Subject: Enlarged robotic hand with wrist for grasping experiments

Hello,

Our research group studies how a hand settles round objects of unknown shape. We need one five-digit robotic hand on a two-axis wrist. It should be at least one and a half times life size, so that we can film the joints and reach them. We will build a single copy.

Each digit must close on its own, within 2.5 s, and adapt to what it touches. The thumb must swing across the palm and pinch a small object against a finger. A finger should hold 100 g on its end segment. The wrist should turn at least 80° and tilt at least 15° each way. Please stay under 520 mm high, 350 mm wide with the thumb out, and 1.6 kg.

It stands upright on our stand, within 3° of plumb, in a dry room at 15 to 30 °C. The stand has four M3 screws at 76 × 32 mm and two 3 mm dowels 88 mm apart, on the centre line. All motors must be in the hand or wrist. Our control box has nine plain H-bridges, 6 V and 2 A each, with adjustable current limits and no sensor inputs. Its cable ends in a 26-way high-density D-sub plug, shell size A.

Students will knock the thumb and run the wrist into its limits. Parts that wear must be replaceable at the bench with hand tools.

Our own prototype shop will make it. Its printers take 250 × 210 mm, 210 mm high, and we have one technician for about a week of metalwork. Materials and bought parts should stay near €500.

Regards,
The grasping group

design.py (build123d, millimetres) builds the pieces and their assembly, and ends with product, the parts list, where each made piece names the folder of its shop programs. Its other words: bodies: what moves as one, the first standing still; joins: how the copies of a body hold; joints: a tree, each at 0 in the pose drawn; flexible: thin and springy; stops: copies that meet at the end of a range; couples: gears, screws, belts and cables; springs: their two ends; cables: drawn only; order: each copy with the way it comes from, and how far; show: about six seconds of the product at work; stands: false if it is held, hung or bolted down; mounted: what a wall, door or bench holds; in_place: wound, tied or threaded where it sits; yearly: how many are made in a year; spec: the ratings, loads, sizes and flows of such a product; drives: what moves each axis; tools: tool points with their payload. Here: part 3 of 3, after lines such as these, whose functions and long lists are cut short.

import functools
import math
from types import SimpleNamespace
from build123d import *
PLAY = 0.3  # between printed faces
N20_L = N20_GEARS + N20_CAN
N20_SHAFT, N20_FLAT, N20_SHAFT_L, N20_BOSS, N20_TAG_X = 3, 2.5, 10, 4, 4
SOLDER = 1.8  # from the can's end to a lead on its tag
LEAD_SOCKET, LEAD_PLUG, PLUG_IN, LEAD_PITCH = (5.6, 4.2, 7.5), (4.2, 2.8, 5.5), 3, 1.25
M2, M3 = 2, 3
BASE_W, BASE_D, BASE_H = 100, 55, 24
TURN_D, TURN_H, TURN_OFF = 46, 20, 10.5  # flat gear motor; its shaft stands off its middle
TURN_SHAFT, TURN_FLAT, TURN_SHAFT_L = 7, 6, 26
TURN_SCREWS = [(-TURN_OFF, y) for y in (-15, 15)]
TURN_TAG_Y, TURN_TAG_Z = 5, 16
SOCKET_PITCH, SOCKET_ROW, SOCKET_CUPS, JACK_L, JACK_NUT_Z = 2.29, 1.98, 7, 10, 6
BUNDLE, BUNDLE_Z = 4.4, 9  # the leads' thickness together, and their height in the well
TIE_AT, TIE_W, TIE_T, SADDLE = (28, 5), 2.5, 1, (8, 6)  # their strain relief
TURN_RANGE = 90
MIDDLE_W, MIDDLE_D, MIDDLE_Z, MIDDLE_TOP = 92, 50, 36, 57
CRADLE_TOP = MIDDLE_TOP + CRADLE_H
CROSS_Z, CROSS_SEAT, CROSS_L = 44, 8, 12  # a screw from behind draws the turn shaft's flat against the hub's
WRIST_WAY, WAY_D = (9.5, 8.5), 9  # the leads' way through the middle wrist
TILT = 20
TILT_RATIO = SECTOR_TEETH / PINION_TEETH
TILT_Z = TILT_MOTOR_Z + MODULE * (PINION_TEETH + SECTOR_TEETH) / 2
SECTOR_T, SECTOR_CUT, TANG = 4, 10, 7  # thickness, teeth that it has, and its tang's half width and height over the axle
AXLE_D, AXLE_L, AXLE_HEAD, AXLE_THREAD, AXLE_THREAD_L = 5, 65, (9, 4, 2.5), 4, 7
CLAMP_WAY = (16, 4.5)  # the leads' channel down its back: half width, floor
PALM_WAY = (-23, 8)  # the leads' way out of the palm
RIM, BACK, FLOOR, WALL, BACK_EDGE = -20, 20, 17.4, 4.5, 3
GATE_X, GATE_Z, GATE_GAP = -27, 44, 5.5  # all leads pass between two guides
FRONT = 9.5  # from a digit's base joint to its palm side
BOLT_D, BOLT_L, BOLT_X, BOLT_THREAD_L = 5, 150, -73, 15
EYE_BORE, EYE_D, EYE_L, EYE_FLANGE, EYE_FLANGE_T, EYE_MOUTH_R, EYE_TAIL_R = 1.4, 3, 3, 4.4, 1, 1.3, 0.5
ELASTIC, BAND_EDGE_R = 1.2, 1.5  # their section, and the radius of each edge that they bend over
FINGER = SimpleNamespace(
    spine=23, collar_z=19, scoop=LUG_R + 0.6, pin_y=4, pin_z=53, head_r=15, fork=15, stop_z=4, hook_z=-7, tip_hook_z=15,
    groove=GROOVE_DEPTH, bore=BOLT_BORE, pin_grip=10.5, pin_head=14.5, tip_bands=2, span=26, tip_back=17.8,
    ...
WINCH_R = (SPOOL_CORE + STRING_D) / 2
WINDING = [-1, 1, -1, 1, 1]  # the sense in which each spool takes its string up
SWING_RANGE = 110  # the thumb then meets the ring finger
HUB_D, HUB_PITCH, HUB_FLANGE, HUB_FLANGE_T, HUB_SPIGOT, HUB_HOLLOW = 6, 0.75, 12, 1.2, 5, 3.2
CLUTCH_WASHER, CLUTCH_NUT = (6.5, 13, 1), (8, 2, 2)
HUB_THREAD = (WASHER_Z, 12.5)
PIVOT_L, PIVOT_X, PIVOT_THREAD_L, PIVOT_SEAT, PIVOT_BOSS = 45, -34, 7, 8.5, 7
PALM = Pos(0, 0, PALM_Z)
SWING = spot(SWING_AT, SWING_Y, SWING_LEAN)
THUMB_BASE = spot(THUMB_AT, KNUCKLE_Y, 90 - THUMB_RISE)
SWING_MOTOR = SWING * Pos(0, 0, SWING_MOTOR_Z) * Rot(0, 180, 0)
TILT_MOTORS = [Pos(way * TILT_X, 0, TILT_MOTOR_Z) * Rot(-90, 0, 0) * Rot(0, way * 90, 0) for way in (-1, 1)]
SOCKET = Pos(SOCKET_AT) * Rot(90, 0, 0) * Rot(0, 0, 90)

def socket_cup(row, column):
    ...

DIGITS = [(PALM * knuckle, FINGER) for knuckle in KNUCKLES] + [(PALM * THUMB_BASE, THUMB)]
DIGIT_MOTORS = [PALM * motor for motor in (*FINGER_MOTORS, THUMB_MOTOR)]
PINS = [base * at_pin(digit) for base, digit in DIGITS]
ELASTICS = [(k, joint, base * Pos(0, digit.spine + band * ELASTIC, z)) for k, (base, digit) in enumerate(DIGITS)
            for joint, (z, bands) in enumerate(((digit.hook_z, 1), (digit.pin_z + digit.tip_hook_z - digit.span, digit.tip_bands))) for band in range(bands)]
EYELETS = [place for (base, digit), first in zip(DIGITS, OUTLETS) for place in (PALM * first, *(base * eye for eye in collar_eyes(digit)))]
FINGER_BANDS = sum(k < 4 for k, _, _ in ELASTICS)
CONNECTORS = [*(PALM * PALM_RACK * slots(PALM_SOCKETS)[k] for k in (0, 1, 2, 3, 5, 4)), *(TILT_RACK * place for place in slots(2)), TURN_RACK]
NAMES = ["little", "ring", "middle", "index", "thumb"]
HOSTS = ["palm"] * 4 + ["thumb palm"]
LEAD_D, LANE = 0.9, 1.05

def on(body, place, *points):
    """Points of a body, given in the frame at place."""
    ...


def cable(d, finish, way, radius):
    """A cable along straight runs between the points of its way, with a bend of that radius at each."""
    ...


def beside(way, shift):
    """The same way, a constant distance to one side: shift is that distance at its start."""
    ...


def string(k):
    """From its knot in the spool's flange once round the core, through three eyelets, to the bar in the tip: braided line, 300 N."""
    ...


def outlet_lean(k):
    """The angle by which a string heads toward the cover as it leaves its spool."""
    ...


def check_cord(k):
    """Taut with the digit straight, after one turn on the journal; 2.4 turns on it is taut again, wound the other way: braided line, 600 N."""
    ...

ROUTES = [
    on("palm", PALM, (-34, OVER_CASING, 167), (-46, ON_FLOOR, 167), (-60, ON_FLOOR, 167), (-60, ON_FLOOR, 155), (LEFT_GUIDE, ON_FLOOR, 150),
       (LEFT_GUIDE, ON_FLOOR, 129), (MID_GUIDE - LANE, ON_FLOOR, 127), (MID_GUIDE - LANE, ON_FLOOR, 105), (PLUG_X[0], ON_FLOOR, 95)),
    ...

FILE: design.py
# The harness: out of the palm, past the tilt axle, down the clamp's channel, through the middle wrist, and in a loop to the cable tie
TRUNK = (on("palm", PALM, (GATE_X, FLOOR - 3, GATE_Z + 9), (GATE_X, FLOOR - 3, GATE_Z - 12), (*PALM_WAY, 14), (*PALM_WAY, -9), (-11, WRIST_WAY[1], -13))
         + on("middle wrist", Location(), (-11, WRIST_WAY[1], 85), (*WRIST_WAY, 77), (*WRIST_WAY, MIDDLE_TOP - 2), (*WRIST_WAY, BASE_H + 5))
         + on("base", Location(), (23, 10.5, BASE_H), (33, 2, BASE_H - 4), (TIE_AT[0], -11, BUNDLE_Z + 8), (TIE_AT[0], -11, BUNDLE_Z), (TIE_AT[0], TIE_AT[1] + 6, BUNDLE_Z)))
TILT_JOIN = 7  # the point of the trunk where the tilt motors' leads join it


def pigtail(k, side, body):
    """One lead of a motor, from its tag to the back of its plug."""
    plug = on(body, CONNECTORS[k], *[(side * LEAD_PITCH / 2, 0, LEAD_PLUG[2] - PLUG_IN + z) for z in (3, 0)])
    if k < len(ROUTES):
        motor = [*DIGIT_MOTORS, PALM * SWING_MOTOR][k]
        tag = on(ROUTES[k][0][0], motor, (side * N20_TAG_X, -0.9, -N20_L - SOLDER), (side * N20_TAG_X, -7.5, -N20_L - SOLDER))
        return tag + beside(tag[1:] + ROUTES[k] + plug[:1], (motor * Pos(side * LANE / 2, 0, 0)).position - motor.position)[1:-1] + plug
    if body == "base":
        x, y = TURN_D / 2 - TURN_OFF + 1.5, -side * TURN_TAG_Y
        return on(body, Location(), (x, y, TURN_TAG_Z + 0.25), (x + 1, y, TURN_TAG_Z + 4), (plug[0][1].X, -12, TURN_TAG_Z), (plug[0][1].X, -12, plug[0][1].Z)) + plug
    tag = on(body, TILT_MOTORS[k - len(ROUTES)], (side * N20_TAG_X, -0.9, -N20_L - SOLDER))[0][1]
    rise = 3.3 if tag.Y < 0 else 2.2  # the front lead passes over the rear one
    x, lane = 2 - CLAMP_WAY[0] + side * LANE / 2, 7 + LANE * (k - len(ROUTES))
    return on(body, Location(), tag, tag + Vector(0, rise, rise), (tag.X, lane + 1, tag.Z + rise), (x, lane + 1, CRADLE_TOP + rise), (x, plug[0][1].Y, plug[0][1].Z)) + plug


def harness(k, side, body):
    """One lead from the back of a motor's socket to its cup in the D-sub; each motor takes one column of the two outer rows."""
    start = on(body, CONNECTORS[k], *[(side * LEAD_PITCH / 2, 0, -LEAD_SOCKET[2] - z) for z in (0, 4)])
    trunk = beside(TRUNK, ((k % 2 * 2 - 1 + side / 2) * LANE, (1.5 - k // 2) * LANE, 0))
    middle = {"palm": trunk, "middle wrist": [(body, trunk[TILT_JOIN][1] + Vector(0, 2, 5)), *trunk[TILT_JOIN:]], "base": []}[body]
    return start + middle + on("base", SOCKET, socket_cup(side, k) + Vector(0, 0, 6), socket_cup(side, k))


def leads():
    hosts = ["palm"] * len(ROUTES) + ["middle wrist"] * len(TILT_MOTORS) + ["base"]
    return [cable(LEAD_D, finish, way(k, side, body), 4) for k, body in enumerate(hosts) for way in (pigtail, harness)
            for side, finish in ((-1, "black rubber"), (1, "#5a1410 rubber"))]


# ---------------------------------------------------------------- product

def copies(name, first, last):
    return [f"{name}-{k}" for k in range(first, last + 1)]


def elastics(digit, joint):
    return [band for band, (*where, _) in zip(BANDS, ELASTICS) if where == [digit, joint]]


def hooked(digit, joint):
    return [{"put": [band], "in_place": "opened"} for band in elastics(digit, joint)]


def eyelets(digit, first, last):
    return copies("Eyelet", 3 * digit + first, 3 * digit + last)


def eyed(digit, first, last):
    """Each eyelet is laid in from the palm side, and pushed home along its hole."""
    return [{"put": [name], "path": [heading(place, (0, 0, EYE_L + PLAY)), [0, -10, 0]]}
            for name, place in zip(eyelets(digit, first, last), EYELETS[3 * digit + first - 1:])]


def connectors(first, last):
    return copies("Lead socket", first, last) + copies("Lead plug", first, last)


def racked(first, last, way):
    """Each motor is plugged in, and its connector laid in the rack."""
    return [put(connectors(k, k), way, 25) for k in range(first, last + 1)]


def point(place, at=(0, 0, 0)):
    return [round(v, 3) for v in (place * Pos(at)).position]


def heading(place, way):
    return [round(v, 5) for v in (place * Pos(way)).position - place.position]


def put(names, way=None, travel=0):
    return {"put": [names] if isinstance(names, str) else names, **({"from": way, "travel": travel} if way else {})}


def hinge(name, parent, child, place, axis, **more):
    return {"name": name, "type": "hinge", "on": parent, "moves": child, "at": point(place), "axis": heading(place, axis), **more}


ABOVE, BELOW, AHEAD, BEHIND = [0, 0, 1], [0, 0, -1], [0, -1, 0], [0, 1, 0]
PHALANGES = [*copies("Phalanx", 1, 4), "Thumb phalanx-1"]
TIPS = ["Short fingertip-1", "Long fingertip-1", "Long fingertip-2", "Short fingertip-2", "Thumb tip-1"]
PIN_COPIES = [*copies("Finger pin", 1, 4), "Thumb pin-1"]
BASE_JOINTS = [f"{name} knuckle" for name in NAMES]
CURL = [90] * 4 + [80]  # of the base joints; every tip bends 90, and the closed thumb just touches its cover
BANDS = copies("Elastic", 1, FINGER_BANDS) + copies("Thumb elastic", 1, len(ELASTICS) - FINGER_BANDS)
SIDES = ["left", "right"]
CLUTCH = ["Clutch washer-1", "Clutch spring-1", "Clutch nut-1"]
N20_TORQUE, N20_RPM = (0.1, 0.22), 68  # N m, steadily and at the drivers' current limit; speed at the steady torque
WIND = [round(math.degrees(length / WINCH_R) / curl, 1) for length, curl in zip([44.5] * 4 + [30], CURL)]  # from the string that a full curl takes
STRING_ARM = 6.2  # the string's least lever at a base joint, with the digit straight
SADDLE_LOSS, EYE_FRICTION = 0.1, 0.15
STRING_SHARE = (1 - SADDLE_LOSS) * math.exp(-EYE_FRICTION * math.radians(outlet_lean(0)))  # of the pull, past the steepest outlet
BAND_PULL = [1.2] * 4 + [1.4]  # newtons, with the digit straight
# A curled digit's eyelets pass on less, two thirds at the tip joint, but its levers are then 1.4 to 2.5 times as long
KNUCKLE_TORQUE = [[round(torque / WINCH_R * STRING_SHARE * STRING_ARM - pull * (digit.spine + ELASTIC / 2) / 1000, 2) for torque in N20_TORQUE]
                  for pull, (_, digit) in zip(BAND_PULL, DIGITS)]
TILT_TORQUE = [round(len(TILT_MOTORS) * torque * TILT_RATIO * 0.9, 2) for torque in N20_TORQUE]  # the gears pass on nine tenths
PRINTED = ["Wrist base", "Middle wrist", "Tilt clamp", "Upper wrist", "Palm", "Palm cover", "Phalanx", "Long fingertip", "Short fingertip", "Finger pin",
           "Thumb palm", "Thumb cover", "Thumb phalanx", "Thumb tip", "Thumb pin"]
N20 = "micro metal gear motor N20, high power, 6 V, 380:1, 84 rpm, 0.1 N m rated, 0.25 N m momentary"
TURN = "flat DC gear motor 46 mm, 6 V, 20 rpm, 0.4 N m rated, offset 7 mm D shaft with M3 cross hole"
CONNECTOR = "wire-to-wire connector, plug and socket, 2-way, 1.25 mm, keyed, crimp contacts, 2.5 A"

product = {
    "name": "Robotic hand with wrist",
    "yearly": 1,
    "pieces": {
        **{name: {"folder": name.lower().replace(" ", "_"), "material": "PLA", "finish": "#55504d plastic"} for name in PRINTED},
        "Tilt pinion": {"folder": "tilt_pinion", "material": "free-cutting steel 11SMnPb30", "finish": "blackened steel"},
        "Left sector": {"folder": "left_sector", "material": "brass C260", "finish": "brass"},
        "Right sector": {"folder": "right_sector", "material": "brass C260", "finish": "brass",
                         "threads": [{"male": False, "d": AXLE_THREAD, "pitch": 0.7, "from": [0, 0, 0], "to": [0, 0, SECTOR_T]}]},
        "Turn hub": {"folder": "turn_hub", "material": "free-cutting steel 11SMnPb30", "finish": "blackened steel"},
        "Swing hub": {"folder": "swing_hub", "material": "brass C360", "finish": "brass",
                      "threads": [{"male": True, "d": HUB_D, "pitch": HUB_PITCH, "from": [0, 0, HUB_THREAD[1]], "to": [0, 0, HUB_THREAD[0]]}]},
        "Clutch washer": {"bought": "plain washer 6.5 x 13 x 1, steel", "material": "steel", "finish": "zinc steel", "grams": 0.8},
        "Clutch spring": {"bought": "disc spring DIN 2093 C, 12.5 x 6.2 x 0.35, 151 N", "material": "spring steel 51CrV4", "finish": "blackened steel",
                          "grams": 0.25, "flexible": True},
        "Clutch nut": {"bought": "thin panel nut M6x0.75, hexagon 8, 2 thick, brass", "material": "brass", "finish": "nickel", "grams": 0.52,
                       "threads": [{"male": False, "d": HUB_D, "pitch": HUB_PITCH, "from": [0, 0, 0], "to": [0, 0, CLUTCH_NUT[2]]}]},
        "Eyelet": {"bought": "flanged ceramic thread eyelet 1.4 x 3 x 4, flange 4.4, polished", "material": "alumina ceramic", "finish": "dark grey ceramic", "grams": 0.1},
        "Spool": {"folder": "spool", "material": "aluminium 6061-T6", "finish": "aluminium"},
        **{f"{use} motor": {"bought": N20, "material": "steel", "finish": "zinc steel", "grams": 8.5} for use in ("Digit", "Swing", "Tilt")},
        **{f"{use} shaft": {"bought": N20, "material": "steel", "finish": "steel", "grams": 1.5} for use in ("Digit", "Swing", "Tilt")},
        "Turn motor": {"bought": TURN, "material": "steel", "finish": "zinc steel", "grams": 95,
                       "threads": [{"male": False, "d": M3, "pitch": 0.5, "from": [x, y, -TURN_H], "to": [x, y, 5 - TURN_H]} for x, y in TURN_SCREWS]},
        "Turn shaft": {"bought": TURN, "material": "steel", "finish": "steel", "grams": 10,
                       "threads": [{"male": False, "d": M3, "pitch": 0.5, "from": [0, TURN_FLAT - TURN_SHAFT / 2, CROSS_Z - BASE_H], "to": [0, -TURN_SHAFT / 2, CROSS_Z - BASE_H]}]},
        **{name: {"bought": CONNECTOR, "material": "PA6", "finish": "white plastic", "grams": 0.1} for name in ("Lead socket", "Lead plug")},
        "Tilt axle": {"bought": "shoulder screw 5 x 65, M4", "material": "alloy steel 12.9", "finish": "blackened steel", "grams": 12,  # set with thread locker
                      "threads": [{"male": True, "d": AXLE_THREAD, "pitch": 0.7, "from": [0, 0, -AXLE_L], "to": [0, 0, -AXLE_L - AXLE_THREAD_L]}]},
        "Socket": {"bought": "D-sub socket HD 26, solder cups, 3 A a contact", "material": "steel", "finish": "black plastic", "grams": 9},
        "Knuckle bolt": {"bought": "shoulder screw 5 x 150, M4", "material": "alloy steel 12.9", "finish": "blackened steel", "grams": 26,
                         "threads": [{"male": True, "d": 4, "pitch": 0.7, "from": [0, 0, -BOLT_L], "to": [0, 0, -BOLT_L - BOLT_THREAD_L]}]},
        "Thumb pivot": {"bought": "shoulder screw 4 x 45, M3", "material": "alloy steel 12.9", "finish": "blackened steel", "grams": 5.5,
                        "threads": [{"male": True, "d": M3, "pitch": 0.5, "from": [0, 0, -PIVOT_L], "to": [0, 0, -PIVOT_L - PIVOT_THREAD_L]}]},
        "Knuckle nut": {"bought": "ISO10511 M4", "finish": "blackened steel"},
        "Thumb nut": {"bought": "ISO10511 M3", "finish": "blackened steel"},
        "Swing pin": {"bought": "hardened dowel pin 2.5 x 40, ISO 8734", "material": "bearing steel 100Cr6", "finish": "steel", "grams": 1.5},
        "Elastic": {"bought": "orthodontic elastic 5/8 in, 8 oz, latex", "material": "rubber NR", "finish": "#c9a56a rubber", "grams": 0.1},
        "Thumb elastic": {"bought": "orthodontic elastic 1/2 in, 8 oz, latex", "material": "rubber NR", "finish": "#c9a56a rubber", "grams": 0.1},
        "Cover screw": {"bought": "ISO4762 M2x10", "finish": "blackened steel"},
        "Thumb cover screw": {"bought": "ISO4762 M2x8", "finish": "blackened steel"},
        "Corner screw": {"bought": "ISO4762 M3x40"},
        "Wrist screw": {"bought": "ISO4762 M3x8"},
        "Jack screw": {"bought": "D-sub jack screw, 4-40 inside, M3 x 10 outside", "material": "steel", "finish": "zinc steel", "grams": 0.7,
                       "threads": [{"male": True, "d": M3, "pitch": 0.5, "from": [0, 0, 0], "to": [0, 0, -JACK_L]}]},
        "Cable tie": {"bought": "cable tie 2.5 x 100", "material": "PA6", "finish": "black plastic", "grams": 0.1, "flexible": True},
        "Jack nut": {"bought": "ISO4032 M3"},
        "Clamp screw": {"bought": "ISO4762 M3x20"},
        "Foot screw": {"bought": "ISO4762 M3x10"},
        "Motor screw": {"bought": "ISO10642 M3x8"},
        "Cross bolt": {"bought": "ISO4762 M3x12"},
        "M2 insert": {"bought": "INSERT M2x4"},
        "M3 insert": {"bought": "INSERT M3x5"},
        "Short M3 insert": {"bought": "INSERT M3x4"},
    },
    "bodies": {
        "base": ["Wrist base-1"],
        "middle wrist": ["Middle wrist-1", "Turn hub-1", "Turn shaft-1", "Cross bolt-1", "Tilt clamp-1", "Clamp screw-1", *copies("Foot screw", 1, 2),
                         *copies("Tilt motor", 1, 2), *copies("M3 insert", 5, 7), *connectors(7, 8)],
        **{f"{side} pinion": [f"Tilt pinion-{k + 1}", f"Tilt shaft-{k + 1}"] for k, side in enumerate(SIDES)},
        "palm": ["Palm-1", "Palm cover-1", "Upper wrist-1", "Knuckle bolt-1", "Knuckle nut-1", "Swing motor-1", "Swing pin-1", "Tilt axle-1",
                 "Left sector-1", "Right sector-1", *copies("Wrist screw", 1, 4), *copies("Short M3 insert", 1, 4), *connectors(1, 6),
                 *copies("M2 insert", 1, 6), *copies("Cover screw", 1, 6), *copies("Digit motor", 1, 4), "M3 insert-8", "Corner screw-1",
                 *[name for k in range(4) for name in elastics(k, 0) + eyelets(k, 1, 1)]],
        "thumb palm": ["Thumb palm-1", "Thumb cover-1", "Swing shaft-1", "Swing hub-1", "Digit motor-5", "Thumb pivot-1", "Thumb nut-1", *elastics(4, 0),
                       *copies("M2 insert", 7, 8), *copies("Thumb cover screw", 1, 2), *CLUTCH, *eyelets(4, 1, 1)],
        **{f"{name} phalanx": [PHALANGES[k], *elastics(k, 1), *eyelets(k, 2, 3)] for k, name in enumerate(NAMES)},
        **{f"{name} tip": [TIPS[k], PIN_COPIES[k]] for k, name in enumerate(NAMES)},
        **{f"{name} spool": [f"Spool-{k + 1}", f"Digit shaft-{k + 1}"] for k, name in enumerate(NAMES)},
    },
    "joins": [
        # The D bores carry the torque; retaining compound takes up their play, so nothing is pressed onto a gearbox
        *[[f"Spool-{k}", f"Digit shaft-{k}", "glue"] for k in range(1, 6)],
        *[[f"Tilt pinion-{k}", f"Tilt shaft-{k}", "glue"] for k in (1, 2)],
        ["Swing hub-1", "Swing shaft-1", "glue"],
        # Each eyelet seats on its flange, in a drop of epoxy
        *[[name, host, "glue"] for k, palm in enumerate(["Palm-1"] * 4 + ["Thumb palm-1"]) for name, host in zip(eyelets(k, 1, 3), (palm, PHALANGES[k], PHALANGES[k]))],
        # The turn hub and the sectors are bedded in epoxy, the sectors with the axle through both to line them up
        ["Turn hub-1", "Middle wrist-1", "glue"],
        *[[f"{side.title()} sector-1", "Upper wrist-1", "glue"] for side in SIDES],
        # A dab of hot glue keeps each lead socket in its rack
        *[[socket, host, "glue"] for socket, host in zip(copies("Lead socket", 1, 9), ["Palm-1"] * 6 + ["Middle wrist-1"] * 2 + ["Wrist base-1"])],
        *[[pin_copy, tip_copy, "snap"] for pin_copy, tip_copy in zip(PIN_COPIES, TIPS)],
        # The inserts are knurled and melted in
        *[[insert, "Wrist base-1", "press"] for insert in copies("M3 insert", 1, 4)],
        *[[insert, "Middle wrist-1", "press"] for insert in copies("M3 insert", 5, 7)],
        *[[insert, "Palm-1", "press"] for insert in copies("Short M3 insert", 1, 4) + copies("M2 insert", 1, 6)],
        ["M3 insert-8", "Palm cover-1", "press"],
        *[[insert, "Thumb palm-1", "press"] for insert in copies("M2 insert", 7, 8)],
    ],
    "joints": [
        hinge("wrist turn", "base", "middle wrist", Pos(0, 0, BASE_H), (0, 0, 1), range=[-TURN_RANGE, TURN_RANGE]),
        hinge("wrist tilt", "middle wrist", "palm", Pos(0, 0, TILT_Z), (1, 0, 0), range=[-TILT, TILT]),
        *[hinge(f"{side} tilt drive", "middle wrist", f"{side} pinion", Pos(motor.position), (1, 0, 0)) for side, motor in zip(SIDES, TILT_MOTORS)],
        hinge("thumb swing", "palm", "thumb palm", PALM * SWING, (0, 0, -1), range=[0, SWING_RANGE]),
        *[hinge(BASE_JOINTS[k], HOSTS[k], f"{name} phalanx", DIGITS[k][0], (1, 0, 0), range=[0, CURL[k]]) for k, name in enumerate(NAMES)],
        *[hinge(f"{name} tip joint", f"{name} phalanx", f"{name} tip", PINS[k], (1, 0, 0), range=[0, 90]) for k, name in enumerate(NAMES)],
        # A winch's travel is ended by its check cord
        *[hinge(f"{name} winch", HOSTS[k], f"{name} spool", DIGIT_MOTORS[k], (0, 0, WINDING[k])) for k, name in enumerate(NAMES)],
    ],
    "stops": [
        *[{"joint": "wrist turn", "at": way * TURN_RANGE, "between": ["Middle wrist-1", "Wrist base-1"]} for way in (-1, 1)],
        *[{"joint": "wrist tilt", "at": way * TILT, "between": ["Upper wrist-1", "Middle wrist-1"]} for way in (-1, 1)],
        {"joint": "thumb swing", "at": 0, "between": ["Thumb palm-1", "Palm-1"]},
    ],
    "couples": [
        *[{"follows": f"{side} tilt drive", "drive": "wrist tilt", "ratio": -TILT_RATIO, "between": [f"Tilt pinion-{k + 1}", f"{side.title()} sector-1"]}
          for k, side in enumerate(SIDES)],
        # One string bends both joints of a digit, and its elastics and what it grips share the bend out; these ratios are means over a free curl
        *[{"follows": f"{name} tip joint", "drive": BASE_JOINTS[k], "ratio": 90 / CURL[k], "cable": True} for k, name in enumerate(NAMES)],
        *[{"follows": f"{name} winch", "drive": BASE_JOINTS[k], "ratio": WIND[k], "cable": True} for k, name in enumerate(NAMES)],
    ],
    "springs": [
        # A band is stretched 1.5 times at most with the digit straight, and under 2.8 times at full curl.
        # On a bent joint it lies over the stops' round edges, not straight from post to post
        {"copy": band, "from": [ends[joint], point(place, (0, 0.8, 0))], "to": [ends[joint + 1], point(place, (0, 0.8, DIGITS[k][1].span))]}
        for band, (k, joint, place) in zip(BANDS, ELASTICS) for ends in [(HOSTS[k], f"{NAMES[k]} phalanx", f"{NAMES[k]} tip")]
    ],
    "drives": [
        {"joint": "wrist turn", "by": ["Turn motor-1", "Turn shaft-1"], "rated": 0.4, "peak": 1, "speed": 120},
        # Two equal motors tilt the wrist: one is named, and the torques are those of both
        {"joint": "wrist tilt", "by": ["Tilt motor-1", "Tilt shaft-1"], "rated": TILT_TORQUE[0], "peak": TILT_TORQUE[1], "speed": round(6 * N20_RPM / TILT_RATIO)},
        # In a pinch the thumb's curl is held to rated current, which puts 0.16 N m on the swing; a harder grip or a knock slips its clutch
        {"joint": "thumb swing", "by": ["Swing motor-1", "Swing shaft-1"], "rated": N20_TORQUE[0], "peak": N20_TORQUE[1], "speed": 180},
        # A digit's torques are what is left after friction and its elastic
        *[{"joint": BASE_JOINTS[k], "by": [f"Digit motor-{k + 1}", f"Digit shaft-{k + 1}"], "rated": rated, "peak": peak, "speed": round(6 * N20_RPM / WIND[k])}
          for k, (rated, peak) in enumerate(KNUCKLE_TORQUE)],
    ],
    "tools": [{"on": TIPS[2], "at": point(PINS[2], (0, -FRONT - FINGER.pin_y, FINGER.ceiling)), "payload_kg": 0.1}],
    # One rail: 6 V from a bench supply, through a 6.3 A fuse and the stop switch, to nine H-bridges on the shields of a microcontroller board.
    # These stand outside the hand. Each bridge bears 2 A steadily, senses and limits its current, and feeds one column of the D-sub (3 A a contact)
    # through a resettable fuse. Each motor hangs on a keyed 2.5 A plug; all leads are 26 AWG.
    #   columns 1-5    little to thumb curl  0.4 A each at rated torque, limit 0.7 A, fuse holds 0.4 A
    #   column 6       thumb swing           the same
    #   columns 7-8    tilt motors           the same, driven with opposite polarity
    #   column 9       turn motor            0.6 A at rated torque, 1.5 A at stall, fuse holds 0.75 A
    # All take 3.8 A at rated torque; all jammed take 7.1 A. The limit keeps an N20 at 0.22 N m, under what its gears bear.
    # A motor that stays at its limit for a second is cut back to rated current, 0.6 W in an N20, and after a minute is shorted to brake it.
    # The hand has no brake, encoder or sensor: the controller finds each stop or grip by the rise in current, and times its runs from there.
    # A digit opens until its check cord stalls the winch, and the thumb swings out until it lies on its post, so each grip starts from a datum.
    "cables": [*[line(k) for line in (string, check_cord) for k in range(5)], *leads()],
    "order": [
        put("Wrist base-1"),
        put(copies("M3 insert", 1, 4), BELOW, 15),
        put(["Turn motor-1", "Turn shaft-1"], ABOVE, 25),
        put(copies("Motor screw", 1, 2), BELOW, 10),
        put(copies("Jack nut", 1, 2), BELOW, 15),
        # The D-sub comes wired from the bench: its nine small sockets are threaded on through each piece as that is fitted
        put("Socket-1", BEHIND, 18),
        put(copies("Jack screw", 1, 2), BEHIND, 15),
        *racked(9, 9, ABOVE),
        {"put": ["Cable tie-1"], "in_place": "tied"},
        *[{"group": f"{side} tilt motor", "steps": [
            put([f"Tilt motor-{k + 1}", f"Tilt shaft-{k + 1}"]),
            put(f"Tilt pinion-{k + 1}", heading(TILT_MOTORS[k], (0, 0, 1)), 12)]} for k, side in enumerate(SIDES)],
        {"group": "cradle", "steps": [put("Middle wrist-1"), put(copies("M3 insert", 5, 7), ABOVE, 15), put("Turn hub-1", BELOW, 20)]},
        put("@cradle", ABOVE, 30),
        put("Cross bolt-1", BEHIND, 40),
        *[put(f"@{side} tilt motor", ABOVE, 15) for side in SIDES],
        *racked(7, 8, ABOVE),
        put("Tilt clamp-1", ABOVE, 15),
        put(copies("Foot screw", 1, 2), ABOVE, 15),
        put("Clamp screw-1", ABOVE, 50),
        *[{"group": name, "steps": [
            put(PHALANGES[k]),
            *eyed(k, 2, 3),
            put(TIPS[k], heading(PINS[k], (0, 0, 1)), 35),
            put(PIN_COPIES[k], heading(PINS[k], (1 if k < 4 else -1, 0, 0)), 35),
            *hooked(k, 1)]} for k, name in enumerate(NAMES)],
        *[{"group": f"{name} drive", "steps": [
            put([f"Digit motor-{k + 1}", f"Digit shaft-{k + 1}"]),
            put(f"Spool-{k + 1}", heading(DIGIT_MOTORS[k], (0, 0, 1)), 12)]} for k, name in enumerate(NAMES)],
        {"group": "thumb unit", "steps": [
            put("Thumb palm-1"),
            put(copies("M2 insert", 7, 8), AHEAD, 8),
            *eyed(4, 1, 1),
            put("Swing hub-1", heading(SWING, (0, 0, 1)), 20),
            *[{"put": [name], "path": [heading(SWING, (0, 0, -12)), [0, -20, 0]]} for name in CLUTCH],
            put("@thumb drive", AHEAD, 30),
            put("@thumb", heading(THUMB_BASE, (0, 0, 1)), 25),
            put("Thumb nut-1", heading(THUMB_BASE, (1, 0, 0)), 15),
            put("Thumb pivot-1", heading(THUMB_BASE, (-1, 0, 0)), 65),
            *hooked(4, 0),
            put("Thumb cover-1", AHEAD, 15),
            put(copies("Thumb cover screw", 1, 2), AHEAD, 15),
            put(["Swing motor-1", "Swing shaft-1"], heading(SWING, (0, 0, 1)), 12)]},
        {"group": "sectors", "steps": [put("Upper wrist-1"), put(["Left sector-1", "Right sector-1"], BELOW, 35)]},
        {"group": "hand", "steps": [
            put("Palm-1"),
            put(copies("M2 insert", 1, 6), AHEAD, 8),
            put(copies("Short M3 insert", 1, 4), BELOW, 8),
            *[step for k in range(4) for step in eyed(k, 1, 1)],
            *[put(f"@{name}", ABOVE, 35) for name in NAMES[:4]],
            put("Knuckle bolt-1", [-1, 0, 0], 175),
            put("Knuckle nut-1", [1, 0, 0], 20),
            *[step for k in range(4) for step in hooked(k, 0)],
            *[put(f"@{name} drive", AHEAD, 30) for name in NAMES[:4]],
            put("@thumb unit", AHEAD, 40),
            put("Swing pin-1", heading(SWING, (0, 0, -1)), 65),
            put("@sectors", BELOW, 10),
            put(copies("Wrist screw", 1, 4), BELOW, 60)]},
        put("@hand", ABOVE, 40),
        put("Tilt axle-1", [-1, 0, 0], 85),
        *racked(1, 6, AHEAD),
        {"group": "cover", "steps": [put("Palm cover-1"), put("M3 insert-8", BEHIND, 20)]},
        put("@cover", AHEAD, 20),
        put(copies("Cover screw", 1, 6), AHEAD, 30),
        put("Corner screw-1", BEHIND, 50),
    ],
    "show": [
        {"move": {"wrist turn": -50, "wrist tilt": -10}, "seconds": 0.8},
        {"move": {"wrist turn": 50, "wrist tilt": 18}, "seconds": 1.2},
        {"move": {"wrist turn": 0, "wrist tilt": 0, "thumb swing": SWING_RANGE, "ring knuckle": 72.5, "thumb knuckle": 30}, "seconds": 1.7},
        {"move": {"thumb swing": 70, **{joint: 70 for joint in BASE_JOINTS[:4]}}, "seconds": 1.5},
        {"move": {"thumb swing": 0, **{joint: 0 for joint in BASE_JOINTS}}, "seconds": 1.5},
    ],
    # The hand is bolted upright on a stand, within 3 degrees of plumb. Its wrist is rated for that attitude only, not for a level forearm.
    "stands": False,
    "mounted": ["Wrist base-1"],
    "spec": {"size": [310, None, 465], "grams": 1250, "volts": 6},
}
